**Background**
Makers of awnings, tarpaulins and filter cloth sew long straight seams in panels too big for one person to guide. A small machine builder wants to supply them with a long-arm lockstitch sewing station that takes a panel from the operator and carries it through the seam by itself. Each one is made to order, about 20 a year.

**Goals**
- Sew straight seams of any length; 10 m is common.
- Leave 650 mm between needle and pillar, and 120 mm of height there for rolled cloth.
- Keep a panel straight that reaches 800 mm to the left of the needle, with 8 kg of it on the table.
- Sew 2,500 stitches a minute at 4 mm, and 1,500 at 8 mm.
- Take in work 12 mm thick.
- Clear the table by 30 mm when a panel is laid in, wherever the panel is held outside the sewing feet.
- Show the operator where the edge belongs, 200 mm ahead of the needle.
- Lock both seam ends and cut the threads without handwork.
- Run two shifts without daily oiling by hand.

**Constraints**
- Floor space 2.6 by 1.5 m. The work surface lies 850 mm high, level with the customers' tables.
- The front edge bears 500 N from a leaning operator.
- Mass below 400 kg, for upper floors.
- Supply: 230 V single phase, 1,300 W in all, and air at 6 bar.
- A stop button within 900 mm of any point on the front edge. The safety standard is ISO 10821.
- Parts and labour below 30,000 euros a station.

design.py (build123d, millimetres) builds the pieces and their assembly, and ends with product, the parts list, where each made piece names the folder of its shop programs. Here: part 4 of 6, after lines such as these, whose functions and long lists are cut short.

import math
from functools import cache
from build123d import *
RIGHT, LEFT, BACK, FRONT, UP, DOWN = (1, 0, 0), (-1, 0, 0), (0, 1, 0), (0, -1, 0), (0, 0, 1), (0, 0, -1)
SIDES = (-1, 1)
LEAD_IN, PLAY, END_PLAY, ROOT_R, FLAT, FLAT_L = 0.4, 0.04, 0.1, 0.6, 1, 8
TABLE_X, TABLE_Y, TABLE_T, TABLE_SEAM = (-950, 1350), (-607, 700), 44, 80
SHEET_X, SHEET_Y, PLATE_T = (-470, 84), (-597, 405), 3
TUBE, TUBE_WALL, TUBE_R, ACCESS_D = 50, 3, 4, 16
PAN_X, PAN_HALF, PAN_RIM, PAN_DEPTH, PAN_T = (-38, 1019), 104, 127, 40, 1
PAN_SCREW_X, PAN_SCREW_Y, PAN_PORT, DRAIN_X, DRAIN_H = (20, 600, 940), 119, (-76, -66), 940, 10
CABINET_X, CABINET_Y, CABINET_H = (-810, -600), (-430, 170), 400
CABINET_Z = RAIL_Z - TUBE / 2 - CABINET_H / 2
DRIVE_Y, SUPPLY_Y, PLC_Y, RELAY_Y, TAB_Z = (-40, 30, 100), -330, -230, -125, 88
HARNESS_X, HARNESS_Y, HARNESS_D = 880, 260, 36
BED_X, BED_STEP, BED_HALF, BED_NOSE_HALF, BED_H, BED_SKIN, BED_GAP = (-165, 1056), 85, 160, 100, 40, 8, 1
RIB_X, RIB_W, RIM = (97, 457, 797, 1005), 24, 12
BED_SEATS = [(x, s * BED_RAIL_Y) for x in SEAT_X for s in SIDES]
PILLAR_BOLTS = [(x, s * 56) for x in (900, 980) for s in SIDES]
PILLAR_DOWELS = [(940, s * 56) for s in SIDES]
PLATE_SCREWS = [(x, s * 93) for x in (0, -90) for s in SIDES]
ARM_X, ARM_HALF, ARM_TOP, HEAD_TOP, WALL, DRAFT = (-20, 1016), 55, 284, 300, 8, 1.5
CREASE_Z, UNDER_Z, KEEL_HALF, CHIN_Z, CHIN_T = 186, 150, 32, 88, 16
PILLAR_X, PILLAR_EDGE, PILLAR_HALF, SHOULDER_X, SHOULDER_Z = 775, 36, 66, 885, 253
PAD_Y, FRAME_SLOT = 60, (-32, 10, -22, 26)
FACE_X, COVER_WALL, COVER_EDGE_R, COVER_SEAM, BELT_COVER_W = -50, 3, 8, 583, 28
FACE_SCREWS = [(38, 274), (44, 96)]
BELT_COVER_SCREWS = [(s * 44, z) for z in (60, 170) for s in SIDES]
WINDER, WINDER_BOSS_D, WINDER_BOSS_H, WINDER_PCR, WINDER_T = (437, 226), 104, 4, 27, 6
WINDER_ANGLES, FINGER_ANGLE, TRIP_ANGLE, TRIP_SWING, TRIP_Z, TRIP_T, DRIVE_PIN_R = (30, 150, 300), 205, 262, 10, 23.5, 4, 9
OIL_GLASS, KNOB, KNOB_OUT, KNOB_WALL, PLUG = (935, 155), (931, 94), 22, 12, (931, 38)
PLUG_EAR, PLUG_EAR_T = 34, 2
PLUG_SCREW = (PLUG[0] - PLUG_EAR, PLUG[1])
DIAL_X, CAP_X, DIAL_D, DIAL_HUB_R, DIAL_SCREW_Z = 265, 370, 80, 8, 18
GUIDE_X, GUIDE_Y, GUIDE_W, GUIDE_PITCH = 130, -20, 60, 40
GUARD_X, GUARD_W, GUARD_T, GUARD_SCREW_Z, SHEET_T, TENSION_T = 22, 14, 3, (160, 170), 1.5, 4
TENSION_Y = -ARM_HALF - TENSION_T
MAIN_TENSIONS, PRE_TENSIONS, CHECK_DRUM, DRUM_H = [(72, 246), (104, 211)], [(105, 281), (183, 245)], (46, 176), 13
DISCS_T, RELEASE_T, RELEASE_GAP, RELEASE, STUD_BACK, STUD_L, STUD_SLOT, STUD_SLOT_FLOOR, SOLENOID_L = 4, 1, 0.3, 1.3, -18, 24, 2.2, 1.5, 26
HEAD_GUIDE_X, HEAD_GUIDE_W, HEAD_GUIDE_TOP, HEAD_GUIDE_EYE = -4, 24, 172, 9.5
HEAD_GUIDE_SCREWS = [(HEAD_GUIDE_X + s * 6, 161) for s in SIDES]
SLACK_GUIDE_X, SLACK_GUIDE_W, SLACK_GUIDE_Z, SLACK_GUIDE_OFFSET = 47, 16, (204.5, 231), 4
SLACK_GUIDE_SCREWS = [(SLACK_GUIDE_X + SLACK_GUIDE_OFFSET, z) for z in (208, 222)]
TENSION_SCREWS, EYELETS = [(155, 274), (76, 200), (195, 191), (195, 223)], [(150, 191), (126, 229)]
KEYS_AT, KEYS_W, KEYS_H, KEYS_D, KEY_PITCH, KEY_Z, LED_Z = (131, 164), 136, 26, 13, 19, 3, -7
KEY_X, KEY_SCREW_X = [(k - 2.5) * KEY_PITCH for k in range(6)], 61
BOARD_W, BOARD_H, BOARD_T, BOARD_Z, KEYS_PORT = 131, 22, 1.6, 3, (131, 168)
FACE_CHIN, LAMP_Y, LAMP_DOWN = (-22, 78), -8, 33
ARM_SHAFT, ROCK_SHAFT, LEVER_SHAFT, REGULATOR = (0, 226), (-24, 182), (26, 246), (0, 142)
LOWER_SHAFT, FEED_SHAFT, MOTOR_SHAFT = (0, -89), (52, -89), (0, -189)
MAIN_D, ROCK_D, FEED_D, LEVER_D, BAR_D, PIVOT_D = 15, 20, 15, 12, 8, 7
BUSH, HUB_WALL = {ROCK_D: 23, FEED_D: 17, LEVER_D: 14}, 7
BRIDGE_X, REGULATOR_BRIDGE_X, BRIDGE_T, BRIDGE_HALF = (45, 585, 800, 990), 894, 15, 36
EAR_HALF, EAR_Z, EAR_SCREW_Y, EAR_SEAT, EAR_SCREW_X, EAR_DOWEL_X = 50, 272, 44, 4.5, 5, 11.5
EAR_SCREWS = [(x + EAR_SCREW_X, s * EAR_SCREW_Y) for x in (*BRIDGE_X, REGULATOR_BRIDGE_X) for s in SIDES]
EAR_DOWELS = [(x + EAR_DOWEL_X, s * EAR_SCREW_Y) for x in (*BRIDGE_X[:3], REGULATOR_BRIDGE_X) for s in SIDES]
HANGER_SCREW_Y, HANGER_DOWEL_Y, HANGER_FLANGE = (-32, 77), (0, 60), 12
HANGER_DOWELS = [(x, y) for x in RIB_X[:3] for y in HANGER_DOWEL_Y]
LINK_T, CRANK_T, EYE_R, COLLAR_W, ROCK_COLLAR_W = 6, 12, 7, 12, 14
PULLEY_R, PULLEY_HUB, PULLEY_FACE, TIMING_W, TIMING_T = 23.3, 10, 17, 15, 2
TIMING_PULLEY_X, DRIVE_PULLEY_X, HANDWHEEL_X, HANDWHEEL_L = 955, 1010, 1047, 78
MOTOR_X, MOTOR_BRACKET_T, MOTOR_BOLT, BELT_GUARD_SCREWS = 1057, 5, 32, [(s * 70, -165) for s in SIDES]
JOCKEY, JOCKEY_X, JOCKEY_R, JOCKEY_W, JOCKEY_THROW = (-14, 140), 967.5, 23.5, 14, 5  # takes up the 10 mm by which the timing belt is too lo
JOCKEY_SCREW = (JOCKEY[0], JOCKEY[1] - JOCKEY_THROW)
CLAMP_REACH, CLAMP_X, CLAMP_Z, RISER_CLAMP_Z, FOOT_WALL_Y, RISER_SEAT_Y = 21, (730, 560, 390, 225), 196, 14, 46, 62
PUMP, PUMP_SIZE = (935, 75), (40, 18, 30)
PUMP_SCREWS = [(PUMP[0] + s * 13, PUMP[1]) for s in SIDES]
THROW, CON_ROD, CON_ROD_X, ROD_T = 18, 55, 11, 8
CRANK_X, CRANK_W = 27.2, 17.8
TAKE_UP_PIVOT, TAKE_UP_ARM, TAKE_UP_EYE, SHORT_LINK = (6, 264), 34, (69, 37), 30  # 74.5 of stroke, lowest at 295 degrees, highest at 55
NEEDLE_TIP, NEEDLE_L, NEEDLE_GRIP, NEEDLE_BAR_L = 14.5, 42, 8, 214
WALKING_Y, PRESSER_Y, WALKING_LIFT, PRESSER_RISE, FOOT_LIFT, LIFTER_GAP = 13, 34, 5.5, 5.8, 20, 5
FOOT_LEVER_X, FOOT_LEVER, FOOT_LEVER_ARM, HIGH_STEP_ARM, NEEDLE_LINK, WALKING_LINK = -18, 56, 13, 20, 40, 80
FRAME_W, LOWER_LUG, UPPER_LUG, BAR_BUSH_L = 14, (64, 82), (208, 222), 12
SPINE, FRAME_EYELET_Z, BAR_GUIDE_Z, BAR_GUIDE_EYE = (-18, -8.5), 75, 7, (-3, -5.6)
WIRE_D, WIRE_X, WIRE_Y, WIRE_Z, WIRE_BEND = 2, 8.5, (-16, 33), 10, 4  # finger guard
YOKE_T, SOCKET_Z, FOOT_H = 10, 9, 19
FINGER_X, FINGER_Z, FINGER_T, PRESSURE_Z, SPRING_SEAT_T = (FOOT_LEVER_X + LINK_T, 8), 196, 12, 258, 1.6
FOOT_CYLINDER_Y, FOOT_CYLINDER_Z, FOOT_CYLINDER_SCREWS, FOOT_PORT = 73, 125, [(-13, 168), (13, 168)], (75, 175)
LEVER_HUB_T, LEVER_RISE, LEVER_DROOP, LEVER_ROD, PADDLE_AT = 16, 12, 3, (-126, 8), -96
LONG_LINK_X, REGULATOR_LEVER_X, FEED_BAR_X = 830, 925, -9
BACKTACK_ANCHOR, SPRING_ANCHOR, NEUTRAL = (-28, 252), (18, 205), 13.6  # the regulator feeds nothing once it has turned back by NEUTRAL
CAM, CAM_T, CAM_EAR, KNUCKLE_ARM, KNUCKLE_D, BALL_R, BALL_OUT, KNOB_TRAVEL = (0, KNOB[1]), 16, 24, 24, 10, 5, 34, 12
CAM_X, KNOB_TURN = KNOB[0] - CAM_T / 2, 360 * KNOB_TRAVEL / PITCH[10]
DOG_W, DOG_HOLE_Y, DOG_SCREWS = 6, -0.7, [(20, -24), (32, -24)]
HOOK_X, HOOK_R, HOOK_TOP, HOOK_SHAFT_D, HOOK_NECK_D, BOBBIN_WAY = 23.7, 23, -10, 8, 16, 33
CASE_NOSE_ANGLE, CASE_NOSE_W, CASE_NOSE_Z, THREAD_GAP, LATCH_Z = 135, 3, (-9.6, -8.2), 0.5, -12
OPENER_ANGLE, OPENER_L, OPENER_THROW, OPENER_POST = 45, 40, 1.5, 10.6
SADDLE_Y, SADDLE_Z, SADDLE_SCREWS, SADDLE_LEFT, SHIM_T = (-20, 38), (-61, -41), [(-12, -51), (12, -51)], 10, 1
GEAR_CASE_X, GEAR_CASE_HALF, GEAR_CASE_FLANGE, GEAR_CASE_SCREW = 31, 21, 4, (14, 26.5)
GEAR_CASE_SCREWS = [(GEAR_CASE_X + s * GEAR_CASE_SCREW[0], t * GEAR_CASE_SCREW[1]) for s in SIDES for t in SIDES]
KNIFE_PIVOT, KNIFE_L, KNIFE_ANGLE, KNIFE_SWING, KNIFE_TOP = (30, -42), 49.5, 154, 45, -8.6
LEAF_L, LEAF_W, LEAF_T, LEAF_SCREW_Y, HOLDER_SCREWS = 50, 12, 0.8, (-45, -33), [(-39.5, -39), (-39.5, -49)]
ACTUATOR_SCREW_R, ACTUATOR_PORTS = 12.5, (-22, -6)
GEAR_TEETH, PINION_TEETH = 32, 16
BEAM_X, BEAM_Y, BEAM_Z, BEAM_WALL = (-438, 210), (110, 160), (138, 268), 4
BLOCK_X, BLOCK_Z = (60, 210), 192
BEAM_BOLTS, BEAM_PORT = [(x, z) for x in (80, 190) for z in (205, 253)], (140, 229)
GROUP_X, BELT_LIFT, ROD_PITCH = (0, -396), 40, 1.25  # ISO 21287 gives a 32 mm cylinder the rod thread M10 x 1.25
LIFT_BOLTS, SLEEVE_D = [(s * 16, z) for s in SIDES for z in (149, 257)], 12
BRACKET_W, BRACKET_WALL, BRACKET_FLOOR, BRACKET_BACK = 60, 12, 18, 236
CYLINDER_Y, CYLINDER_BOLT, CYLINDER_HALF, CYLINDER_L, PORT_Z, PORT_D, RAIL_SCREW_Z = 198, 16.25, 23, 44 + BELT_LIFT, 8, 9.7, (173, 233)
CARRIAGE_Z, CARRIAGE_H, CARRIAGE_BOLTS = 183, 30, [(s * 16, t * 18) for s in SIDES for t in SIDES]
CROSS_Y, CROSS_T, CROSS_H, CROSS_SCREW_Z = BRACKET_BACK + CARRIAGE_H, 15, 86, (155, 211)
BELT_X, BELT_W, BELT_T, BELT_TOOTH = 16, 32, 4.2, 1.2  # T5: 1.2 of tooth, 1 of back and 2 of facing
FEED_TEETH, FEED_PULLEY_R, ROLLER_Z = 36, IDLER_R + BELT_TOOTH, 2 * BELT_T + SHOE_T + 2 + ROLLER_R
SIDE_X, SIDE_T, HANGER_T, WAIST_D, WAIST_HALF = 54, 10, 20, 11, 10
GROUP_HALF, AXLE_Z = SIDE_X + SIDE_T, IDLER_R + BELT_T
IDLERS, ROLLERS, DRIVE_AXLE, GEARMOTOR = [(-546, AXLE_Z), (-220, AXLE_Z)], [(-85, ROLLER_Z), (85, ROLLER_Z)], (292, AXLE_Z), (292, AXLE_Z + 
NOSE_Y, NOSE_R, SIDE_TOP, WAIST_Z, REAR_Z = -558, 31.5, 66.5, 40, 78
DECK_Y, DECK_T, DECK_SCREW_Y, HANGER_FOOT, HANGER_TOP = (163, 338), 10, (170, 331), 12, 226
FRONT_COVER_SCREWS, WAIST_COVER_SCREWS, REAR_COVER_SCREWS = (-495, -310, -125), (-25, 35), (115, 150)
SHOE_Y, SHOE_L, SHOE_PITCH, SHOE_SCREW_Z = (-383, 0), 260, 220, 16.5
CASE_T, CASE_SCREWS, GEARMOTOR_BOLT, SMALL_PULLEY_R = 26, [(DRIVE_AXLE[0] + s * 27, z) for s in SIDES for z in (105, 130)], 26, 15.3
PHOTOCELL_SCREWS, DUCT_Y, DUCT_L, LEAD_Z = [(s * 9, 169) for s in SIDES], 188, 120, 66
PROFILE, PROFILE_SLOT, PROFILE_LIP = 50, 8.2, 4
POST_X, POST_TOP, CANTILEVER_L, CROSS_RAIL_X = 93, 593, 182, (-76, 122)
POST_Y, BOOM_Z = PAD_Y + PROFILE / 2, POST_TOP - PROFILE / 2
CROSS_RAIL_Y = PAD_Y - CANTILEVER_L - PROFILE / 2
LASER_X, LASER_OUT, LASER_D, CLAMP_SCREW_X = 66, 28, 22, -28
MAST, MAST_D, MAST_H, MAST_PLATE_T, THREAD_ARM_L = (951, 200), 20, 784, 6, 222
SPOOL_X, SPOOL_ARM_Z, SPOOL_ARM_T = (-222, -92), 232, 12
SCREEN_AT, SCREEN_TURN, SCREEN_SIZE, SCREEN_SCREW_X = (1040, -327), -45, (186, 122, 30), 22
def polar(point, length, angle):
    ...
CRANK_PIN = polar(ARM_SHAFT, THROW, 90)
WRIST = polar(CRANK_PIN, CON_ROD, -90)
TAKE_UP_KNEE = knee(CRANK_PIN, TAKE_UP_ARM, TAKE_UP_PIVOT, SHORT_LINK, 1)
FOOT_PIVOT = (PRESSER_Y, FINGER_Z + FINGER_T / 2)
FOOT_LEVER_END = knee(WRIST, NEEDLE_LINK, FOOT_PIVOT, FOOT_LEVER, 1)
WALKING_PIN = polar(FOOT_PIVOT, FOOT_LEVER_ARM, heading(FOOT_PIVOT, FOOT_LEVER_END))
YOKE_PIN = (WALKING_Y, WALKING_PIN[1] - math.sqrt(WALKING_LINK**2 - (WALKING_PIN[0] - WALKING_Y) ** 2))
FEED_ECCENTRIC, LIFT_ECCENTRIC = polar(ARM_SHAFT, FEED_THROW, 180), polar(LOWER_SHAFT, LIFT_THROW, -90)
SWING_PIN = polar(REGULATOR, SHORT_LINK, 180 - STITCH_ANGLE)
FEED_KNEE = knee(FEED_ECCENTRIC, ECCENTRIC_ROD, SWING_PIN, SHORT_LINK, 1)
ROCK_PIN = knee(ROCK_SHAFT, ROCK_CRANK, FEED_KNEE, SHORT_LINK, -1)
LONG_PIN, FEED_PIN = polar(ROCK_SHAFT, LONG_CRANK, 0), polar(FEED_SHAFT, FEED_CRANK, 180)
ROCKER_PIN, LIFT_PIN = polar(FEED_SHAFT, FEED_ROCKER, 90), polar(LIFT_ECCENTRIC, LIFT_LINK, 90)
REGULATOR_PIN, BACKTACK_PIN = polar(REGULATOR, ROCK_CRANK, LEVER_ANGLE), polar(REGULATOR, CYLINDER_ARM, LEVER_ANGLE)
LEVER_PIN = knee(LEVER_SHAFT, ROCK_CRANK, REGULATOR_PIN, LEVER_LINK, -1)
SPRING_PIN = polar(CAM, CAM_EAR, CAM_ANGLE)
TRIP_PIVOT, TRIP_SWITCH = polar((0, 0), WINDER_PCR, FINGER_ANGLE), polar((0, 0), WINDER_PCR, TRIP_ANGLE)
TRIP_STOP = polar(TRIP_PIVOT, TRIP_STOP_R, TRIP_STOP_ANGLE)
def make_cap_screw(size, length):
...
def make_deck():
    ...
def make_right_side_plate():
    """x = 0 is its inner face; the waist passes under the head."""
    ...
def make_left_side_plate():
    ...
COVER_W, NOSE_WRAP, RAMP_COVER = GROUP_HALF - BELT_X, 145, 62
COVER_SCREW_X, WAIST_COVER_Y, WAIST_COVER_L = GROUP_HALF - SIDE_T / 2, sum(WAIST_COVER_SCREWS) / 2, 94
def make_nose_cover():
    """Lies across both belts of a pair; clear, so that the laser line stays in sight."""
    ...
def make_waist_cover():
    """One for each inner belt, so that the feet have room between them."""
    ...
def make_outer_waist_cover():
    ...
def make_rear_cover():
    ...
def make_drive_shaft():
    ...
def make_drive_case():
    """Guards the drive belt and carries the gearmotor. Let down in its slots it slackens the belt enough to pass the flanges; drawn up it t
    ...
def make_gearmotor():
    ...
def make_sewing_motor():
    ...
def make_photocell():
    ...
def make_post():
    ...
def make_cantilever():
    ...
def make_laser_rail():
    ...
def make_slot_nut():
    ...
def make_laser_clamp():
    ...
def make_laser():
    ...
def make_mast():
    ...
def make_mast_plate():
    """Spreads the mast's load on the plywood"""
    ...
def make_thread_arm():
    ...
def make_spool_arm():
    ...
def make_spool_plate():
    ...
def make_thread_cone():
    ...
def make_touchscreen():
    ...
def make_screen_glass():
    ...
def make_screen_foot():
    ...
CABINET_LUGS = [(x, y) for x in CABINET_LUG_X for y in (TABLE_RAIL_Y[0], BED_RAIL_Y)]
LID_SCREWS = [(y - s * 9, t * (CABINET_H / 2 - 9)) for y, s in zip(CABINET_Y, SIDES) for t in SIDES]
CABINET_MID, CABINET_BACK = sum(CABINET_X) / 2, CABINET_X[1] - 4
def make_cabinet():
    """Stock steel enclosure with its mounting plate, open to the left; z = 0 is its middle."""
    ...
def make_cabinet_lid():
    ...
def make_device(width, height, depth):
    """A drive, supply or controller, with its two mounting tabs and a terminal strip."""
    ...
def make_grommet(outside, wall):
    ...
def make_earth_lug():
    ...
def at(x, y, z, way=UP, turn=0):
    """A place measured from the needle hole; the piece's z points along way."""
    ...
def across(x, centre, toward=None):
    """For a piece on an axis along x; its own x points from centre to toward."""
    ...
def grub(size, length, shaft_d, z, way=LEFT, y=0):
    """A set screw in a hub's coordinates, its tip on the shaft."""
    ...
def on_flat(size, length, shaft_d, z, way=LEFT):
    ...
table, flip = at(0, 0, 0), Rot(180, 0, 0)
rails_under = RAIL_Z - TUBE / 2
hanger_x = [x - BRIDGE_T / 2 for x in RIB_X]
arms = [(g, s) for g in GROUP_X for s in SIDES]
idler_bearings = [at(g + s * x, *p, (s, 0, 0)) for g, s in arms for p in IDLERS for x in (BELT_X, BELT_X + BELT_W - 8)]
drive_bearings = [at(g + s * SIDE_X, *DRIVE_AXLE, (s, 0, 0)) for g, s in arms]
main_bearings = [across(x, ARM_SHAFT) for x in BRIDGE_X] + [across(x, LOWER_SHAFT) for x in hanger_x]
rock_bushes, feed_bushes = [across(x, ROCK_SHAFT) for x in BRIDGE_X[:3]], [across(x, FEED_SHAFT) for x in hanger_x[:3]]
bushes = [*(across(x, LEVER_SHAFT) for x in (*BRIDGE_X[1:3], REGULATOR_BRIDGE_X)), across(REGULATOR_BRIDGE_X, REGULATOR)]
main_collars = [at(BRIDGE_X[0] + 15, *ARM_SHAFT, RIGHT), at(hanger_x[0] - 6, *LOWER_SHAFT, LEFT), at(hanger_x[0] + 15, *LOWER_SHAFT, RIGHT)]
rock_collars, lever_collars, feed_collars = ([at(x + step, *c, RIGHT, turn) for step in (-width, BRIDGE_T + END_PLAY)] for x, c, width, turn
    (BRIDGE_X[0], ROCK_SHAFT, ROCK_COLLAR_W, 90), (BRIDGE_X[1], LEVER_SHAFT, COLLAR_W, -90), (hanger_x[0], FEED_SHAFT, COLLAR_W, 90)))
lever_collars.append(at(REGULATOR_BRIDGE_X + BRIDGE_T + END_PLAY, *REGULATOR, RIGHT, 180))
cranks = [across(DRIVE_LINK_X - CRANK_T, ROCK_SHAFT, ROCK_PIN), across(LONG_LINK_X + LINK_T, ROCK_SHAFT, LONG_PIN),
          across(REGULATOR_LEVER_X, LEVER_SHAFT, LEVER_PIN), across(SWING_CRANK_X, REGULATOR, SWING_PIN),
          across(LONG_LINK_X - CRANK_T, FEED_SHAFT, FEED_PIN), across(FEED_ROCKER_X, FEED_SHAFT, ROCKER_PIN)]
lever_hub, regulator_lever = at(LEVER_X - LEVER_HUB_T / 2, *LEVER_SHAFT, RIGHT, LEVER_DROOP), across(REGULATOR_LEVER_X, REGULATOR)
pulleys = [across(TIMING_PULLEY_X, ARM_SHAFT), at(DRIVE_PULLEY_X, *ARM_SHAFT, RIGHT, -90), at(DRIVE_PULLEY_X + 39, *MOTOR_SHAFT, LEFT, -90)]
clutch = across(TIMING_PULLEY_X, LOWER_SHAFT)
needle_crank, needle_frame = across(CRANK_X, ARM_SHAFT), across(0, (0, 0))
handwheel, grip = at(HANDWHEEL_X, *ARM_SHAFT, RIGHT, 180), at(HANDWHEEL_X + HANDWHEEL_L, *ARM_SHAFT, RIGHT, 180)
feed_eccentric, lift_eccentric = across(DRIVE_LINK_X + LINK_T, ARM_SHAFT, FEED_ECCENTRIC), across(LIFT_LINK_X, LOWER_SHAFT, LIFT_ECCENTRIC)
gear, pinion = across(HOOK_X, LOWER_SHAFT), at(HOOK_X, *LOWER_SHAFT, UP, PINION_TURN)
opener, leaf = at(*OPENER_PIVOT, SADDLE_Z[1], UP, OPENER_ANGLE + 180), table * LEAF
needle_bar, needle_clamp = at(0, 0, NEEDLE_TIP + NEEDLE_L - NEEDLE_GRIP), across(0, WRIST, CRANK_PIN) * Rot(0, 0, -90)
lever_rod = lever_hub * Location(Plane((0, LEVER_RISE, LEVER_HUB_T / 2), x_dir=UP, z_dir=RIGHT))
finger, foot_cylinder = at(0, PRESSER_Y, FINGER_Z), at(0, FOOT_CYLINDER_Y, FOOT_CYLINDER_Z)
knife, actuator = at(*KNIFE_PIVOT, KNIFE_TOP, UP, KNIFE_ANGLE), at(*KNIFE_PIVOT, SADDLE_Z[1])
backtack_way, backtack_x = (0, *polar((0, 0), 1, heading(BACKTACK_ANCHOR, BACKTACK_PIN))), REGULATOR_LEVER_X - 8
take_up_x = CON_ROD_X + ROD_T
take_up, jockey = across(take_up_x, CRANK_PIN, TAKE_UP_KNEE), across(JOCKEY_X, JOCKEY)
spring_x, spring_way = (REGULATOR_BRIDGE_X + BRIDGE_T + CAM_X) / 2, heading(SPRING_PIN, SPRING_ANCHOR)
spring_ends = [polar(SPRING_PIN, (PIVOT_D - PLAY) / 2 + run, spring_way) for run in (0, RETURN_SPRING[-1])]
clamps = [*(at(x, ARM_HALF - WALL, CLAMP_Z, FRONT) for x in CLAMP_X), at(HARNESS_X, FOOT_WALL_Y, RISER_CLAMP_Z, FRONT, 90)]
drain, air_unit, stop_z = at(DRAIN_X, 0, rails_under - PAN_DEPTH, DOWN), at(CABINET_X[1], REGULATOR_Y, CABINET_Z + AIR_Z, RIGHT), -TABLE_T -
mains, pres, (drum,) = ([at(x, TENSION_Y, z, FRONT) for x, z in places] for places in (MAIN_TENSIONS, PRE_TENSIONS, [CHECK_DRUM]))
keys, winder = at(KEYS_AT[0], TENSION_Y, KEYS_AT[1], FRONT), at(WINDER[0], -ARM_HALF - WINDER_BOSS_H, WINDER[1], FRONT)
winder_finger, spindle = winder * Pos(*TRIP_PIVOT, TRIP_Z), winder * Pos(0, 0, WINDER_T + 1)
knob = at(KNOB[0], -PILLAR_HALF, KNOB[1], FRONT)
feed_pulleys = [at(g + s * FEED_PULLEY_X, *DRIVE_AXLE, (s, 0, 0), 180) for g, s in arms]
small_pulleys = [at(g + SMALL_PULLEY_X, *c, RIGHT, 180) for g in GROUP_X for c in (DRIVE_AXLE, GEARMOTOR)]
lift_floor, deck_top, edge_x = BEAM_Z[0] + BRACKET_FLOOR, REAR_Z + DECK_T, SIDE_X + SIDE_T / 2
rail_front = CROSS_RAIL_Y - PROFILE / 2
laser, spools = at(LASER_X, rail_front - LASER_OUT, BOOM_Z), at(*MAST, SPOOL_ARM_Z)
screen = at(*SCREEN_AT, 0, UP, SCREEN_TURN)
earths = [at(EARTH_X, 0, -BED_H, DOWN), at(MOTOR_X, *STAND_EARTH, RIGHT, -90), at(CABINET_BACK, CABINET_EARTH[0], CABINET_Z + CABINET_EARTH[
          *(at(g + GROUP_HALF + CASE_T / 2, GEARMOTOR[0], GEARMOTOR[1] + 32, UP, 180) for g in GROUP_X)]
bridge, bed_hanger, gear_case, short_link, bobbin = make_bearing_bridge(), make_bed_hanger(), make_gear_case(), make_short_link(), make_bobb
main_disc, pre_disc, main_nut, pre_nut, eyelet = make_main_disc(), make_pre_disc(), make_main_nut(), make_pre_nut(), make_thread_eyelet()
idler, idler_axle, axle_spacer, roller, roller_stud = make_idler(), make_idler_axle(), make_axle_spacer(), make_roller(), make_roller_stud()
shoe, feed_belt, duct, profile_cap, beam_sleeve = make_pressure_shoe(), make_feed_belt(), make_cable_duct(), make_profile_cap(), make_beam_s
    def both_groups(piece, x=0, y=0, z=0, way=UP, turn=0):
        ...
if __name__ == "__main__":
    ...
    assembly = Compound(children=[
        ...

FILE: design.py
        across(PAN_X[1] - PAN_T, (0, rails_under)) * make_right_pan_end(),  # Right pan end-1
        drain * make_drain_boss(),  # Drain boss-1
        drain * Pos(0, 0, DRAIN_H) * make_oil_bottle(),  # Oil bottle-1
        *[at(x, s * PAN_SCREW_Y, rails_under - PAN_T, DOWN) * make_button_screw(3, 6) for x in PAN_SCREW_X for s in SIDES],  # Pan screw
        at(PAN_X[0], *PAN_PORT, LEFT) * make_grommet(13, PAN_T),  # Pan grommet-1
        *[at(x, y, -TABLE_T) * make_ring(SLEEVE_D, RIB_W, TABLE_T - BED_H) for x, y in BED_SEATS],  # Rubber seat
        *[at(x, y, -TABLE_T) * make_ring(8.4, SLEEVE_D, TABLE_T - BED_H) for x, y in BED_SEATS],  # Seat sleeve
        *[at(x, y, -TABLE_T - TUBE_WALL, DOWN) * make_cap_screw(8, 20) for x, y in BED_SEATS],  # Bed screw
        at(MOTOR_X, *MOTOR_SHAFT, RIGHT) * make_sewing_motor(),  # Sewing motor-1
        at(MOTOR_X + 40, *MOTOR_SHAFT, LEFT) * shaft(MAIN_D, 75, (53, 90)),  # Sewing motor shaft-1
        *[place * make_toothed_pulley(MAIN_D, PULLEY_R, 30, PULLEY_FACE, 32) for place in pulleys],  # Timing pulley
        clutch * make_toothed_pulley(MAIN_D, PULLEY_R, 30, PULLEY_FACE, 44, 0),  # Safety clutch-1
        *[place * on_flat(5, 8, MAIN_D, PULLEY_HUB / 2) for place in (*pulleys, clutch, *feed_pulleys)],  # Pulley screw
        across(TIMING_PULLEY_X + PULLEY_HUB + 2, ARM_SHAFT) * make_timing_belt(ARM_SHAFT[1] - LOWER_SHAFT[1], PULLEY_R, TIMING_W, (JOCKEY[0], JOCKEY[1] - ARM_SHAFT[1])),  # Timing belt-1
        jockey * make_jockey_stud(),  # Jockey stud-1
        jockey * make_ring(20, 28.6, JOCKEY_W),  # Jockey inner-1
        jockey * make_ring(29.2, 2 * JOCKEY_R, JOCKEY_W),  # Jockey outer-1
        across(ARM_X[1], JOCKEY_SCREW) * make_button_screw(8, 20),  # Jockey screw-1
        across(DRIVE_PULLEY_X + PULLEY_HUB + 2, ARM_SHAFT) * make_timing_belt(ARM_SHAFT[1] - MOTOR_SHAFT[1], PULLEY_R, TIMING_W),  # Motor belt-1

        table * make_bed(),  # Bed-1
        table * make_arm(),  # Arm-1
        *[at(x, y, -BED_H, DOWN) * make_cap_screw(8, 55) for x, y in PILLAR_BOLTS],  # Pillar screw
        *[at(x, y, -14) * shaft(8, 24) for x, y in PILLAR_DOWELS],  # Pillar dowel
        at(0, 0, ARM_TOP) * make_top_cover(),  # Top cover-1
        at(0, 0, ARM_TOP) * make_pillar_cover(),  # Pillar cover-1
        *[at(x + BRIDGE_T / 2, 0, HEAD_TOP) * make_sunk_screw(5, 25) for x in BRIDGE_X],  # Top cover screw
        table * make_face_cover(),  # Face cover-1
        across(ARM_X[1], (0, 0)) * make_belt_cover(),  # Belt cover-1
        *[at(ARM_X[0] - COVER_WALL, *p, LEFT) * make_cap_screw(4, 10) for p in FACE_SCREWS],  # Cover screw
        *[at(ARM_X[1] + COVER_WALL, *p, RIGHT) * make_cap_screw(4, 10) for p in BELT_COVER_SCREWS],  # Cover screw
        *[across(x, (0, 0)) * bridge for x in BRIDGE_X],  # Bearing bridge
        across(REGULATOR_BRIDGE_X, (0, 0)) * make_regulator_bridge(),  # Regulator bridge-1
        *[at(x, y, ARM_TOP) * make_cap_screw(5, 20) for x, y in EAR_SCREWS],  # Bridge screw
        *[at(x, y, EAR_Z - 5) * shaft(3, 16) for x, y in EAR_DOWELS],  # Bridge dowel
        *[across(x, (0, 0)) * bed_hanger for x in hanger_x],  # Bed hanger
        *[at(x, y, -BED_H - HANGER_FLANGE, DOWN) * make_cap_screw(6, 25) for x in RIB_X for y in HANGER_SCREW_Y],  # Hanger screw
        *[at(x, y, -BED_H - 8) * shaft(5, 16) for x, y in HANGER_DOWELS],  # Hanger dowel
        *[place * make_ring(MAIN_D, 20.4, 9) for place in main_bearings],  # Main bearing inner
        *[place * make_ring(21, 32, 9) for place in main_bearings],  # Main bearing outer
        *[place * make_ring(LEVER_D + PLAY, BUSH[LEVER_D], BRIDGE_T) for place in bushes],  # Shaft bush
        *[place * make_ring(ROCK_D + PLAY, BUSH[ROCK_D], BRIDGE_T) for place in rock_bushes],  # Rock bush
        *[place * make_ring(FEED_D + PLAY, BUSH[FEED_D], BRIDGE_T) for place in feed_bushes],  # Feed bush
        *[place * Pos(0, 0, -6) * make_ring(MAIN_D + 0.1, 19, 6) for place in main_collars],  # Spacer ring
        *[place * make_collar(MAIN_D, 25, COLLAR_W, 6) for place in main_collars + feed_collars],  # Main collar
        *[place * grub(6, 6, MAIN_D, COLLAR_W / 2) for place in main_collars + feed_collars],  # Main collar screw
        *[place * make_collar(ROCK_D, 32, ROCK_COLLAR_W, 6) for place in rock_collars],  # Rock collar
        *[place * grub(6, 6, ROCK_D, ROCK_COLLAR_W / 2) for place in rock_collars],  # Rock collar screw
        *[place * make_collar(LEVER_D, 22, COLLAR_W, 6) for place in lever_collars],  # Lever collar
        *[place * grub(6, 6, LEVER_D, COLLAR_W / 2) for place in lever_collars],  # Lever collar screw
        *[place * make_harness_clamp() for place in clamps],  # Harness clamp
        at(PUMP[0], PILLAR_HALF - WALL, PUMP[1], FRONT) * make_oil_pump(),  # Oil pump-1
        *[at(x, ARM_HALF, CLAMP_Z, BACK) * make_button_screw(4, 12) for x in CLAMP_X],  # Wall screw
        *[at(x, PILLAR_HALF, z, BACK) * make_button_screw(4, 12) for x, z in PUMP_SCREWS],  # Wall screw
        at(HARNESS_X, RISER_SEAT_Y, RISER_CLAMP_Z, BACK) * make_button_screw(4, 20),  # Riser screw-1

        across(CRANK_X, ARM_SHAFT) * make_arm_shaft(),  # Arm shaft-1
        across(LIFT_LINK_X - CRANK_T, LOWER_SHAFT) * make_lower_shaft(),  # Lower shaft-1
        across(-FRAME_W / 2, ROCK_SHAFT) * make_rock_shaft(),  # Rock shaft-1
        across(FEED_ROCKER_X, FEED_SHAFT) * make_feed_shaft(),  # Feed shaft-1
        across(BRIDGE_X[1] - COLLAR_W, LEVER_SHAFT) * make_lever_shaft(),  # Lever shaft-1
        across(SWING_CRANK_X, REGULATOR) * make_regulator_shaft(),  # Regulator shaft-1
        needle_crank * make_needle_crank(),  # Needle crank-1
        handwheel * make_handwheel(),  # Handwheel-1
        grip * make_handwheel_grip(),  # Handwheel grip-1
        feed_eccentric * make_feed_eccentric(),  # Feed eccentric-1
        lift_eccentric * make_lift_eccentric(),  # Lift eccentric-1
        needle_crank * on_flat(6, 8, MAIN_D, 8, FRONT),  # Hub screw-1
        handwheel * on_flat(6, 8, MAIN_D, 12),  # Hub screw-2
        grip * grub(6, 8, MAIN_D, 10),  # Hub screw-3
        feed_eccentric * on_flat(6, 8, MAIN_D, -CRANK_T / 2, RIGHT),  # Hub screw-4
        lift_eccentric * grub(6, 8, MAIN_D, -CRANK_T / 2, RIGHT),  # Hub screw-5
        across(CON_ROD_X - END_PLAY, CRANK_PIN) * make_crank_pin(),  # Crank pin-1
        needle_crank * grub(4, 5, BAR_D, 8, BACK, THROW),  # Crank pin screw-1
        across(CON_ROD_X, CRANK_PIN, WRIST) * make_con_rod(),  # Con rod-1
        take_up * make_take_up_lever(),  # Take-up lever-1
        take_up * Pos(*TAKE_UP_EYE) * make_ceramic_eye(),  # Ceramic eye-1
        *[across(x, CRANK_PIN) * make_needle_bearing(BAR_D) for x in (CON_ROD_X, take_up_x)],  # Crank bearing
        across(CON_ROD_X, WRIST) * make_needle_bearing(6),  # Wrist bearing-1
        across(take_up_x, TAKE_UP_PIVOT) * make_take_up_stud(),  # Take-up stud-1
        across(BRIDGE_X[0] + BRIDGE_T, TAKE_UP_PIVOT) * make_cap_screw(5, 25),  # Stud screw-1
        across(take_up_x - LINK_T, TAKE_UP_PIVOT, TAKE_UP_KNEE) * short_link,  # Short link-1
        across(DRIVE_LINK_X, ROCK_PIN, FEED_KNEE) * short_link,  # Short link-2
        across(SWING_CRANK_X - LINK_T, SWING_PIN, FEED_KNEE) * short_link,  # Short link-3
        across(DRIVE_LINK_X + LINK_T + END_PLAY, FEED_ECCENTRIC, FEED_KNEE) * make_eccentric_rod(),  # Eccentric rod-1
        across(DRIVE_LINK_X, FEED_KNEE) * make_knee_pin(),  # Knee pin-1
        across(LONG_LINK_X, LONG_PIN, FEED_PIN) * make_long_link(),  # Long link-1
        across(REGULATOR_LEVER_X + CRANK_T, LEVER_PIN, REGULATOR_PIN) * make_lever_link(),  # Lever link-1
        across(LIFT_LINK_X, LIFT_ECCENTRIC, LIFT_PIN) * make_lift_link(),  # Lift link-1
        cranks[0] * make_rock_crank(),  # Rock crank-1
        cranks[1] * make_long_crank(),  # Long crank-1
        cranks[2] * make_lever_crank(),  # Lever crank-1
        cranks[3] * make_swing_crank(),  # Swing crank-1
        cranks[4] * make_feed_crank(),  # Feed crank-1
        cranks[5] * make_feed_rocker(),  # Feed rocker-1
        lever_hub * make_lever_hub(),  # Lever hub-1
        regulator_lever * make_regulator_lever(),  # Regulator lever-1
        *[place * on_flat(6, 8, d, CRANK_T / 2) for place, d in zip(cranks, (ROCK_D, ROCK_D, LEVER_D, LEVER_D, FEED_D))],  # Crank screw
        cranks[5] * grub(6, 8, FEED_D, CRANK_T / 2),  # Crank screw-6
        lever_hub * on_flat(6, 8, LEVER_D, LEVER_HUB_T / 2, RIGHT),  # Crank screw-7
        regulator_lever * on_flat(6, 8, LEVER_D, CRANK_T / 2, RIGHT),  # Crank screw-8
        across(0, ROCK_SHAFT) * on_flat(6, 8, ROCK_D, 0),  # Crank screw-9
        cranks[5] * grub(6, 8, FEED_D, CRANK_T / 2, FRONT),  # Crank screw-10
        at(take_up_x, *TAKE_UP_PIVOT, LEFT) * make_shoulder_screw(LINK_T),  # Pivot screw-1
        at(take_up_x, *TAKE_UP_KNEE, LEFT) * make_shoulder_screw(LINK_T),  # Pivot screw-2
        at(DRIVE_LINK_X, *ROCK_PIN, RIGHT) * make_shoulder_screw(LINK_T),  # Pivot screw-3
        at(LONG_LINK_X + LINK_T, *LONG_PIN, LEFT) * make_shoulder_screw(LINK_T),  # Pivot screw-4
        at(SWING_CRANK_X, *SWING_PIN, LEFT) * make_shoulder_screw(LINK_T),  # Pivot screw-5
        at(REGULATOR_LEVER_X + CRANK_T, *REGULATOR_PIN, RIGHT) * make_shoulder_screw(LINK_T),  # Pivot screw-6
        at(REGULATOR_LEVER_X + CRANK_T, *LEVER_PIN, RIGHT) * make_shoulder_screw(LINK_T),  # Pivot screw-7
        at(LONG_LINK_X, *FEED_PIN, RIGHT) * make_shoulder_screw(LINK_T),  # Pivot screw-8
        at(FEED_BAR_X, *ROCKER_PIN, RIGHT) * make_shoulder_screw(LINK_T),  # Pivot screw-9
        at(FEED_BAR_X, *LIFT_PIN, LEFT) * make_shoulder_screw(LINK_T),  # Pivot screw-10
        at(FINGER_X[0], *FOOT_PIVOT, LEFT) * make_shoulder_screw(LINK_T),  # Pivot screw-11
        *[at(FOOT_LEVER_X, *p, LEFT) * make_shoulder_screw(LINK_T) for p in (FOOT_LEVER_END, WALKING_PIN, WRIST, YOKE_PIN)],  # Pivot screw
        at(backtack_x, *BACKTACK_ANCHOR, backtack_way, 90) * make_backtack_cylinder(),  # Backtack cylinder-1
        at(backtack_x, *BACKTACK_ANCHOR, backtack_way, 90) * make_stitch_sensor(),  # Stitch sensor-1
        at(backtack_x, *BACKTACK_PIN, backtack_way, 90) * make_backtack_piston(),  # Backtack piston-1
        at(backtack_x - 8, *BACKTACK_ANCHOR, RIGHT) * make_shoulder_screw(16),  # Eye screw-1
        at(backtack_x + 8, *BACKTACK_PIN, LEFT) * make_shoulder_screw(16),  # Eye screw-2
        across(REGULATOR_BRIDGE_X + BRIDGE_T, CAM) * make_cam_stud(),  # Cam stud-1
        at(REGULATOR_BRIDGE_X, *CAM, LEFT) * make_cap_screw(5, 20),  # Cam stud screw-1
        across(CAM_X, CAM, SPRING_PIN) * make_stitch_cam(),  # Stitch cam-1
        across(CAM_X, CAM) * make_shoulder_screw(16),  # Eye screw-3
        at(CAM_X, *SPRING_PIN, LEFT) * make_shoulder_screw(16),  # Eye screw-4
        across(REGULATOR_BRIDGE_X + BRIDGE_T, SPRING_ANCHOR) * make_shoulder_screw(16),  # Eye screw-5
        at(spring_x, *spring_ends[0], (0, *polar((0, 0), 1, spring_way))) * make_return_spring(),  # Return spring-1
        lever_rod * Pos(0, 0, LEVER_ROD[0]) * make_lever_rod(),  # Lever rod-1
        lever_rod * Pos(0, 0, PADDLE_AT) * make_lever_paddle(),  # Lever paddle-1
        lever_hub * grub(5, 5, BAR_D, LEVER_HUB_T / 2, BACK, LEVER_RISE),  # Block screw-1
        knob * make_knob_collar(),  # Knob collar-1
        knob * Pos(0, 0, 1.2) * make_o_ring(10, 2),  # Friction ring-1
        knob * Pos(0, 0, KNOB_OUT + 11) * make_stitch_screw(),  # Stitch screw-1
        knob * Pos(0, 0, KNOB_OUT) * make_stitch_knob(),  # Stitch knob-1

        needle_frame * make_needle_frame(),  # Needle frame-1
        *[at(0, y, lug[0] + 1) * make_ring(BAR_D + PLAY, BAR_D + 2, BAR_BUSH_L) for lug in (LOWER_LUG, UPPER_LUG) for y in (0, WALKING_Y)],  # Bar bush
        at(0, PRESSER_Y, CHIN_Z + 1) * make_ring(BAR_D + PLAY, BAR_D + 2, BAR_BUSH_L),  # Bar bush-5
        needle_bar * make_needle_bar(),  # Needle bar-1
        at(0, 0, NEEDLE_TIP) * make_needle(),  # Needle-1
        needle_bar * grub(3, 3, 2, NEEDLE_GRIP / 2),  # Needle screw-1
        needle_bar * Pos(0, 0, BAR_GUIDE_Z) * make_bar_guide(),  # Bar guide-1
        needle_clamp * make_needle_clamp(),  # Needle clamp-1
        at(0, WALKING_Y, WALKING_LIFT + SOCKET_Z) * make_walking_bar(),  # Walking bar-1
        at(0, 0, YOKE_PIN[1] - YOKE_T / 2) * make_walking_yoke(),  # Walking yoke-1
        at(0, 0, WALKING_LIFT) * make_walking_foot(),  # Walking foot-1
        across(FOOT_LEVER_X, FOOT_PIVOT, FOOT_LEVER_END) * make_foot_lever(),  # Foot lever-1
        across(FOOT_LEVER_X - LINK_T, WRIST, FOOT_LEVER_END) * make_needle_link(),  # Needle link-1
        across(FOOT_LEVER_X - LINK_T, YOKE_PIN, WALKING_PIN) * make_walking_link(),  # Walking link-1
        at(0, PRESSER_Y, SOCKET_Z) * make_presser_bar(),  # Presser bar-1
        table * make_presser_foot(),  # Presser foot-1
        at(0, 0, WIRE_Z) * make_finger_guard(),  # Finger guard-1
        finger * make_presser_finger(),  # Presser finger-1
        finger * Pos(0, 0, FINGER_T) * make_presser_spring(),  # Presser spring-1
        at(0, PRESSER_Y, PRESSURE_Z) * make_pressure_screw(),  # Pressure screw-1
        at(0, PRESSER_Y, PRESSURE_Z, DOWN) * make_ring(8.4, 16, SPRING_SEAT_T),  # Spring seat-1
        needle_clamp * grub(5, 5, BAR_D, 0, DOWN),  # Block screw-2
        finger * grub(5, 5, BAR_D, FINGER_T / 2, BACK),  # Block screw-3
        at(0, *YOKE_PIN) * grub(4, 4, BAR_D, 0, BACK),  # Bar screw-1
        at(0, WALKING_Y, WALKING_LIFT) * grub(4, 4, BAR_D, FOOT_H - 5, BACK),  # Bar screw-2
        at(0, PRESSER_Y, 0) * grub(4, 4, BAR_D, FOOT_H - 5, BACK),  # Bar screw-3
        knife * on_flat(4, 5, 6, -5),  # Knife screw-1
        foot_cylinder * make_foot_cylinder(),  # Foot cylinder-1
        foot_cylinder * make_foot_piston(),  # Foot piston-1
        *[at(x, 2 * FOOT_CYLINDER_Y - PAD_Y, z, BACK) * make_cap_screw(4, 35) for x, z in FOOT_CYLINDER_SCREWS],  # Foot cylinder screw

        across(FEED_BAR_X, (0, 0)) * make_feed_bar(),  # Feed bar-1
        across(0, (0, 0)) * make_feed_dog(),  # Feed dog-1
        *[at(FEED_BAR_X, *p, LEFT) * make_cap_screw(4, 12) for p in DOG_SCREWS],  # Dog screw
        table * make_needle_plate(),  # Needle plate-1
        table * make_bed_plate(),  # Bed plate-1
        table * make_hook_cover(),  # Hook cover-1
        *[at(x, y, 0) * make_sunk_screw(3, 8) for x, y in PLATE_SCREWS],  # Plate screw
        table * make_hook_saddle(),  # Hook saddle-1
        across(SADDLE_FACE, (0, 0)) * make_saddle_shim(),  # Saddle shim-1

        *[at(hanger_x[0] + BRIDGE_T, *p, RIGHT) * make_cap_screw(6, 25) for p in SADDLE_SCREWS],  # Saddle screw
        at(HOOK_X, 0, SADDLE_Z[0]) * make_ring(HOOK_SHAFT_D + PLAY, HOOK_SHAFT_D + 4, 20),  # Hook bush-1
        at(HOOK_X, 0, 0) * make_hook(),  # Hook-1
        at(HOOK_X, 0, 0) * make_bobbin_case(),  # Bobbin case-1
        at(HOOK_X, 0, LATCH_Z) * make_bobbin_latch(),  # Bobbin latch-1
        at(HOOK_X, 0, -24) * bobbin,  # Bobbin-1
        gear * make_bevel_gear(GEAR_TEETH, PINION_TEETH, MAIN_D, 25, 24, (LEFT, FRONT)),  # Bevel gear-1
        pinion * make_bevel_gear(PINION_TEETH, GEAR_TEETH, HOOK_SHAFT_D, 16, PINION_BACK),  # Bevel pinion-1
        gear * grub(4, 5, MAIN_D, 20),  # Gear screw-1
        pinion * on_flat(4, 5, HOOK_SHAFT_D, PINION_BACK - 4),  # Gear screw-2
        gear * grub(4, 5, MAIN_D, 20, FRONT),  # Gear screw-3
        *[at(GEAR_CASE_X, *LOWER_SHAFT, UP, turn) * gear_case for turn in (0, 180)],  # Gear case
        *[at(*p, SADDLE_Z[0] - GEAR_CASE_FLANGE, DOWN) * make_cap_screw(4, 10) for p in GEAR_CASE_SCREWS],  # Gear case screw
        opener * make_case_opener(),  # Case opener-1
        opener * make_shoulder_screw(LINK_T),  # Pivot screw-16
        opener * Pos(OPENER_POST, 0, OPENER_H) * make_opener_finger(),  # Opener finger-1
        opener * Pos(OPENER_POST, 0, OPENER_H + SHEET_T) * make_button_screw(3, 6),  # Opener screw-1
        actuator * make_actuator(),  # Trimmer actuator-1
        actuator * Pos(0, 0, 8) * shaft(6, 24, (20, KNIFE_ANGLE + 180)),  # Actuator shaft-1
        *[at(KNIFE_PIVOT[0] + s * ACTUATOR_SCREW_R, KNIFE_PIVOT[1], SADDLE_Z[0], DOWN) * make_cap_screw(3, 25) for s in SIDES],  # Actuator screw
        knife * make_moving_knife(),  # Moving knife-1
        leaf * make_fixed_knife(),  # Fixed knife-1
        leaf * make_knife_holder(),  # Knife holder-1
        *[leaf * Pos(0, y, LEAF_T) * make_button_screw(3, 6) for y in LEAF_SCREW_Y],  # Leaf screw
        *[leaf * Pos(-LEAF_W / 2, *p) * Rot(0, -90, 0) * make_cap_screw(4, 20) for p in HOLDER_SCREWS],  # Holder screw

        at(0, -ARM_HALF, 0, FRONT) * make_tension_plate(),  # Tension plate-1
        *[at(x, TENSION_Y, z, FRONT) * make_button_screw(4, 10) for x, z in TENSION_SCREWS],  # Tension plate screw
        *[place * make_split_stud() for place in mains],  # Split stud
        *[place * Pos(0, 0, STUD_BACK) * make_release_solenoid() for place in mains],  # Release solenoid
        *[place * Pos(0, 0, STUD_BACK) * make_release_plunger() for place in mains],  # Release plunger
        *[place * Pos(0, 0, DISCS_T / 2) * turn * main_disc for turn in (flip, Rot()) for place in mains],  # Main disc
        *[place * Pos(0, 0, DISCS_T) * make_release_washer() for place in mains],  # Release washer
        *[place * Pos(0, 0, DISCS_T + RELEASE_T) * make_tension_spring() for place in mains],  # Tension spring
        *[place * Pos(0, 0, DISCS_T + RELEASE_T + TENSION_SPRING[-1]) * main_nut for place in mains],  # Main nut
        *[place * Pos(0, 0, 25 - TENSION_T) * make_rod(4, 25) for place in pres],  # Tension stud
        *[place * Pos(0, 0, DISCS_T / 2) * turn * pre_disc for turn in (flip, Rot()) for place in pres],  # Pre disc
        *[place * Pos(0, 0, DISCS_T) * make_pre_spring() for place in pres],  # Pre spring
        *[place * Pos(0, 0, DISCS_T + PRE_SPRING[-1]) * pre_nut for place in pres],  # Pre nut
        drum * make_check_drum(),  # Check drum-1
        drum * make_check_spring(),  # Check spring-1
        drum * Pos(0, 0, DRUM_H) * make_button_screw(4, 16),  # Drum screw-1
        *[at(x, TENSION_Y, z, FRONT) * eyelet for x, z in EYELETS],  # Thread eyelet
        at(0, SPINE[0], FRAME_EYELET_Z, FRONT, 90) * eyelet,  # Thread eyelet-3
        at(HEAD_GUIDE_X, 0, 0) * make_head_guide(),  # Head guide-1
        at(SLACK_GUIDE_X, 0, 0) * make_slack_guide(),  # Slack guide-1
        at(GUARD_X, 0, 0) * make_take_up_guard(),  # Take-up guard-1
        *[at(GUARD_X, -ARM_HALF - GUARD_T, z, FRONT) * make_button_screw(3, 8) for z in GUARD_SCREW_Z],  # Guard screw
        *[at(x, -ARM_HALF - SHEET_T, z, FRONT) * make_button_screw(3, 8) for x, z in HEAD_GUIDE_SCREWS + SLACK_GUIDE_SCREWS],  # Guard screw
        at(GUIDE_X, GUIDE_Y, HEAD_TOP) * make_thread_guide(),  # Thread guide-1
        *[at(GUIDE_X + s * GUIDE_PITCH / 2, GUIDE_Y, HEAD_TOP + SHEET_T) * make_button_screw(3, 6) for s in SIDES],  # Guide screw
        at(GUARD_X, 0, HEAD_TOP + GUARD_T) * make_button_screw(3, 6),  # Guide screw-3
        keys * make_key_housing(),  # Key housing-1
        keys * Pos(0, 0, BOARD_Z) * make_key_board(),  # Key board-1
        *[keys * Pos(s * KEY_SCREW_X, 0, 0) * make_ring(3.2, 6, BOARD_Z) for s in SIDES],  # Board spacer
        *[keys * Pos(s * KEY_SCREW_X, 0, KEYS_D) * make_button_screw(3, 16) for s in SIDES],  # Key screw
        winder * make_winder_flange(),  # Winder flange-1
        winder * Pos(0, 0, -3) * make_winder_motor(),  # Winder motor-1
        winder * Pos(0, 0, -23) * shaft(4, 38),  # Winder motor shaft-1
        spindle * make_winder_spindle(),  # Winder spindle-1
        spindle * grub(3, 5, 4, 4),  # Spindle screw-1
        spindle * Pos(0, 0, 18 + BOBBIN_GROOVE[1] / 2) * make_o_ring(4, 1),  # Bobbin ring-1
        spindle * Pos(0, 0, 13) * bobbin,  # Bobbin-2
        spindle * Pos(DRIVE_PIN_R, 0, 8) * shaft(2, 6),  # Drive pin-1
        *[winder * Pos(s * 8.5, 0, WINDER_T) * make_sunk_screw(3, 14) for s in SIDES],  # Winder motor screw
        *[winder * Pos(*polar((0, 0), WINDER_PCR, a), WINDER_T) * make_button_screw(4, 16) for a in WINDER_ANGLES],  # Winder screw
        winder_finger * make_winder_finger(),  # Winder finger-1
        winder * Pos(*TRIP_PIVOT, WINDER_T) * make_finger_post(),  # Finger post-1
        winder_finger * Pos(0, 0, (TRIP_T + LINK_T + END_PLAY) / 2) * make_o_ring(PIVOT_D, 2.5),  # Finger ring-1
        winder_finger * make_shoulder_screw(LINK_T),  # Finger screw-1
        winder * Pos(*TRIP_STOP) * shaft(3, 28),  # Finger stop-1
        winder * Pos(*TRIP_SWITCH, TRIP_Z - 0.8) * flip * shaft(4, 30),  # Winder switch-1
        at(OIL_GLASS[0], -PILLAR_HALF, OIL_GLASS[1], FRONT) * make_oil_glass(),  # Oil glass-1
        at(PLUG[0], -PILLAR_HALF, PLUG[1], FRONT) * make_blank_plug(),  # Blank plug-1
        at(PLUG_SCREW[0], -PILLAR_HALF - PLUG_EAR_T, PLUG_SCREW[1], FRONT) * make_button_screw(3, 8),  # Plug screw-1
        at(CAP_X, 0, HEAD_TOP) * make_top_cap(),  # Top cap-1
        at(DIAL_X, 0, HEAD_TOP) * make_speed_dial(),  # Speed dial-1
        at(DIAL_X, 0, HEAD_TOP - 4) * make_dial_encoder(),  # Dial encoder-1
        at(DIAL_X, 0, HEAD_TOP - 11) * shaft(6, 36, (11 + DIAL_SCREW_Z, 90)),  # Dial shaft-1
        at(DIAL_X, DIAL_HUB_R - 0.5, HEAD_TOP + DIAL_SCREW_Z, BACK) * make_insert(),  # Dial insert-1
        at(DIAL_X, 0, HEAD_TOP) * on_flat(3, 5, 6, DIAL_SCREW_Z, BACK),  # Dial screw-1
        at(DIAL_X, 0, HEAD_TOP) * make_thin_nut(),  # Dial nut-1
        at(LAMP_AT[0], LAMP_Y, LAMP_AT[1], LEFT) * Rot(-90 - CHIN_ANGLE, 0, 0) * make_lamp(),  # Sewing lamp-1

        table * make_beam_block(),  # Beam block-1
        table * make_beam(),  # Beam-1
        *[at(x, sum(BEAM_Y) / 2, sum(BEAM_Z) / 2, way) * make_beam_cap() for x, way in zip(BEAM_X, (LEFT, RIGHT))],  # Beam cap
        *[at(x, BEAM_Y[0] + BEAM_WALL, z, BACK) * make_cap_screw(8, 65) for x, z in BEAM_BOLTS],  # Beam screw
        *both_groups(make_lift_bracket()),  # Lift bracket
        *[at(g + x, BEAM_Y[0], z, BACK) * beam_sleeve for g in GROUP_X for x, z in LIFT_BOLTS],  # Beam sleeve
        *[at(g + x, BEAM_Y[0], z, FRONT) * make_button_screw(8, 60) for g in GROUP_X for x, z in LIFT_BOLTS],  # Bracket screw
        *both_groups(make_lift_cylinder(), 0, CYLINDER_Y, lift_floor, DOWN),  # Lift cylinder
        *both_groups(make_lift_piston(), 0, CYLINDER_Y, lift_floor),  # Lift piston
        *both_groups(make_check_valve(), CYLINDER_HALF, CYLINDER_Y, lift_floor + PORT_Z, RIGHT),  # Check valve
        *[at(g + x, CYLINDER_Y + y, BEAM_Z[0], DOWN) * make_cap_screw(6, 25) for g in GROUP_X for x, y in square(CYLINDER_BOLT)],  # Cylinder screw
        *both_groups(make_thin_nut(), 0, CYLINDER_Y, deck_top),  # Rod nut
        *both_groups(make_guide_rail(), 0, BRACKET_BACK, BEAM_Z[0]),  # Guide rail
        *[at(g, BRACKET_BACK + 9, z, BACK) * make_cap_screw(5, 20) for g in GROUP_X for z in RAIL_SCREW_Z],  # Rail screw
        *both_groups(make_guide_carriage(), 0, BRACKET_BACK, CARRIAGE_Z),  # Guide carriage
        *both_groups(make_cross_plate(), 0, CROSS_Y, CARRIAGE_Z, BACK),  # Cross plate
        *[at(g + x, CROSS_Y + CROSS_T, CARRIAGE_Z + z, BACK) * make_cap_screw(5, 20) for g in GROUP_X for x, z in CARRIAGE_BOLTS],  # Carriage screw
        *both_groups(make_left_hanger(), -GROUP_HALF),  # Left hanger
        *both_groups(make_right_hanger(), GROUP_HALF),  # Right hanger
        *[at(g + s * (GROUP_HALF - 6), CROSS_Y + CROSS_T / 2, z, (s, 0, 0)) * make_cap_screw(5, 25) for g, s in arms for z in CROSS_SCREW_Z],  # Cross screw
        *both_groups(make_deck(), z=REAR_Z),  # Deck
        *[at(g + s * edge_x, y, deck_top + HANGER_FOOT) * make_cap_screw(5, 35) for g, s in arms for y in DECK_SCREW_Y],  # Deck screw
        *both_groups(make_photocell(), z=REAR_Z),  # Photocell
        *[at(g + x, y, deck_top) * make_cap_screw(3, 16) for g in GROUP_X for x, y in PHOTOCELL_SCREWS],  # Photocell screw
        *[at(g + s * (GROUP_HALF + 5), DUCT_Y, deck_top) * duct for g, s in arms],  # Cable duct
        *both_groups(make_left_side_plate(), -SIDE_X),  # Left side plate
        *both_groups(make_right_side_plate(), SIDE_X),  # Right side plate
        *both_groups(make_nose_cover()),  # Nose cover
        *[at(GROUP_X[0] + s * (BELT_X + COVER_W / 2), WAIST_COVER_Y, WAIST_Z, UP, 90 - 90 * s) * make_waist_cover() for s in SIDES],  # Waist cover
        at(GROUP_X[1], WAIST_COVER_Y, WAIST_Z) * make_outer_waist_cover(),  # Outer waist cover-1
        *both_groups(make_rear_cover()),  # Rear cover
        *[at(g + s * edge_x, y, z) * make_button_screw(3, 8) for g, s in arms
          for ys, z in ((FRONT_COVER_SCREWS, SIDE_TOP + COVER_WALL), (WAIST_COVER_SCREWS, WAIST_Z + SHEET_T), (REAR_COVER_SCREWS, REAR_Z + SHEET_T)) for y in ys],  # Arm cover screw
        *[across(g, p) * idler_axle for g in GROUP_X for p in IDLERS],  # Idler axle
        *[at(g + s * BELT_X, *p, (s, 0, 0)) * idler for g, s in arms for p in IDLERS],  # Idler
        *[place * make_ring(12, 17.1, 8) for place in idler_bearings + drive_bearings],  # Belt bearing inner
        *[place * make_ring(17.7, 28, 8) for place in idler_bearings + drive_bearings],  # Belt bearing outer
        *[at(g + s * (BELT_X + BELT_W), *p, (s, 0, 0)) * axle_spacer for g, s in arms for p in IDLERS],  # Axle spacer
        *[at(g + s * GROUP_HALF, *p, (s, 0, 0)) * make_button_screw(6, 20) for g, s in arms for p in IDLERS],  # Axle screw
        *[at(g + s * SIDE_X, *p, (-s, 0, 0)) * roller for g, s in arms for p in ROLLERS],  # Roller
        *[at(g + s * SIDE_X, *p, (-s, 0, 0)) * roller_stud for g, s in arms for p in ROLLERS],  # Roller stud
        *[at(g + s * GROUP_HALF, *p, (s, 0, 0)) * make_button_screw(5, 20) for g, s in arms for p in ROLLERS],  # Roller screw
        *[at(g + s * SIDE_X, y, 0, UP, 90 + 90 * s) * shoe for g, s in arms for y in SHOE_Y],  # Pressure shoe
        *[at(g + s * (SIDE_X - 5), y + t * SHOE_PITCH / 2, SHOE_SCREW_Z, (-s, 0, 0)) * make_sunk_screw(3, 10) for g, s in arms for y in SHOE_Y for t in SIDES],  # Shoe screw
        *both_groups(make_drive_shaft(), 0, *DRIVE_AXLE, RIGHT),  # Drive shaft
        *[place * make_toothed_pulley(MAIN_D, FEED_PULLEY_R, FEED_TEETH, BELT_W + 1, 32, 0) for place in feed_pulleys],  # Feed pulley
        *[at(g + s * (BELT_X + BELT_W / 2), 0, 0) * feed_belt for g, s in arms],  # Feed belt
        *[place * make_toothed_pulley(12, SMALL_PULLEY_R, 20, 10, 24) for place in small_pulleys],  # Small pulley
        *[place * on_flat(5, 6, 12, PULLEY_HUB / 2) for place in small_pulleys],  # Small pulley screw
        *both_groups(make_timing_belt(GEARMOTOR[1] - AXLE_Z, SMALL_PULLEY_R, 9), GROUP_HALF + PULLEY_HUB + 2, *GEARMOTOR, RIGHT),  # Drive belt
        *both_groups(make_drive_case(), GROUP_HALF, way=RIGHT),  # Drive case
        *[across(g + GROUP_HALF + CASE_T, p) * make_cap_screw(4, 35) for g in GROUP_X for p in CASE_SCREWS],  # Case screw
        *both_groups(make_gearmotor(), GROUP_HALF + CASE_T, *GEARMOTOR, RIGHT, 180),  # Gearmotor
        *both_groups(shaft(12, 54, (3.5, 0)), GROUP_HALF + 2, *GEARMOTOR, RIGHT),  # Gearmotor shaft
        *[across(g + GROUP_HALF + CASE_T + 6, GEARMOTOR) * Pos(*p) * make_cap_screw(5, 16) for g in GROUP_X for p in square(GEARMOTOR_BOLT)],  # Gearmotor screw

        at(POST_X, POST_Y, BEAM_Z[1]) * make_post(),  # Post-1
        at(POST_X, POST_Y, BLOCK_Z, DOWN) * make_cap_screw(8, 90),  # Post screw-1
        at(POST_X, PAD_Y, BOOM_Z, FRONT) * make_cantilever(),  # Cantilever-1
        at(POST_X, PAD_Y + PROFILE_LIP, BOOM_Z, BACK) * make_button_screw(8, 20),  # Profile screw-1
        at(POST_X, PAD_Y - CANTILEVER_L - PROFILE_LIP, BOOM_Z, FRONT) * make_button_screw(8, 20),  # Profile screw-2
        at(CROSS_RAIL_X[0], CROSS_RAIL_Y, BOOM_Z, RIGHT) * make_laser_rail(),  # Laser rail-1
        *[at(x, CROSS_RAIL_Y, BOOM_Z, way) * profile_cap for x, way in zip(CROSS_RAIL_X, (LEFT, RIGHT))],  # Profile cap
        at(POST_X, POST_Y, POST_TOP) * profile_cap,  # Profile cap-3
        at(LASER_X + CLAMP_SCREW_X, rail_front + PROFILE_LIP, BOOM_Z, FRONT) * make_slot_nut(),  # Slot nut-1
        laser * make_laser_clamp(),  # Laser clamp-1
        at(LASER_X + CLAMP_SCREW_X, rail_front - 9, BOOM_Z, FRONT) * make_cap_screw(6, 20),  # Clamp screw-1
        laser * make_laser(),  # Line laser-1
        laser * grub(6, 6, LASER_D, 0, FRONT),  # Laser screw-1
        at(*MAST, 0) * make_mast(),  # Mast-1
        *[at(*MAST, z) * make_mast_plate() for z in (0, -TABLE_T - MAST_PLATE_T)],  # Mast plate
        at(*MAST, -TABLE_T - MAST_PLATE_T, DOWN) * make_cap_screw(10, 70),  # Mast screw-1
        at(*MAST, MAST_H) * make_thread_arm(),  # Thread arm-1
        at(*MAST, MAST_H + SHEET_T) * make_button_screw(6, 12),  # Thread arm screw-1
        spools * make_spool_arm(),  # Spool arm-1
        spools * grub(6, 8, MAST_D, SPOOL_ARM_T / 2, RIGHT),  # Spool arm screw-1
        *[spools * Pos(x, 0, 120) * make_rod(8, 120) for x in SPOOL_X],  # Spool pin
        *[spools * Pos(x, 0, SPOOL_ARM_T) * make_spool_plate() for x in SPOOL_X],  # Spool plate
        spools * Pos(SPOOL_X[0], 0, SPOOL_ARM_T + SHEET_T) * make_thread_cone(),  # Winder cone-1
        spools * Pos(SPOOL_X[1], 0, SPOOL_ARM_T + SHEET_T) * make_thread_cone(),  # Needle cone-1
        screen * make_screen_foot(),  # Screen foot-1
        screen * Pos(0, 0, 8) * make_touchscreen(),  # Touchscreen-1
        screen * Pos(0, 0, 8) * make_screen_glass(),  # Screen glass-1
        *[screen * Pos(s * SCREEN_SCREW_X, 0, 0) * flip * make_sunk_screw(4, 16) for s in SIDES],  # Screen screw
        *[at(x, y, 8) * make_tapping_screw(4.2, 32) for x, y in SCREEN_SCREWS],  # Screen foot screw

        *[at(MOTOR_X - MOTOR_BRACKET_T, *MOTOR_SHAFT, LEFT) * Pos(*p) * make_cap_screw(6, 16) for p in square(MOTOR_BOLT)],  # Motor screw
        table * make_belt_guard(),  # Belt guard-1
        *[at(MOTOR_X - MOTOR_BRACKET_T - COVER_WALL, *p, LEFT) * make_cap_screw(4, 8) for p in BELT_GUARD_SCREWS],  # Belt guard screw
        *[place * make_earth_lug() for place in earths],  # Earth lug
        *[place * Pos(0, 0, 1) * make_cap_screw(4, 6) for place in earths],  # Earth screw
        at(0, 0, CABINET_Z) * make_cabinet(),  # Cabinet-1
        at(CABINET_X[0], 0, CABINET_Z) * make_cabinet_lid(),  # Cabinet lid-1
        *[at(CABINET_X[0] - SHEET_T, y, CABINET_Z + z, LEFT) * make_button_screw(5, 8) for y, z in LID_SCREWS],  # Lid screw
        *[at(x, y, rails_under - PLATE_T, DOWN) * make_button_screw(5, 16) for x, y in CABINET_LUGS],  # Cabinet screw
        *[at(CABINET_BACK, y, CABINET_Z, LEFT) * make_device(55, 156, 130) for y in DRIVE_Y],  # Servo drive
        at(CABINET_BACK, SUPPLY_Y, CABINET_Z, LEFT) * make_device(40, 125, 110),  # Power supply-1
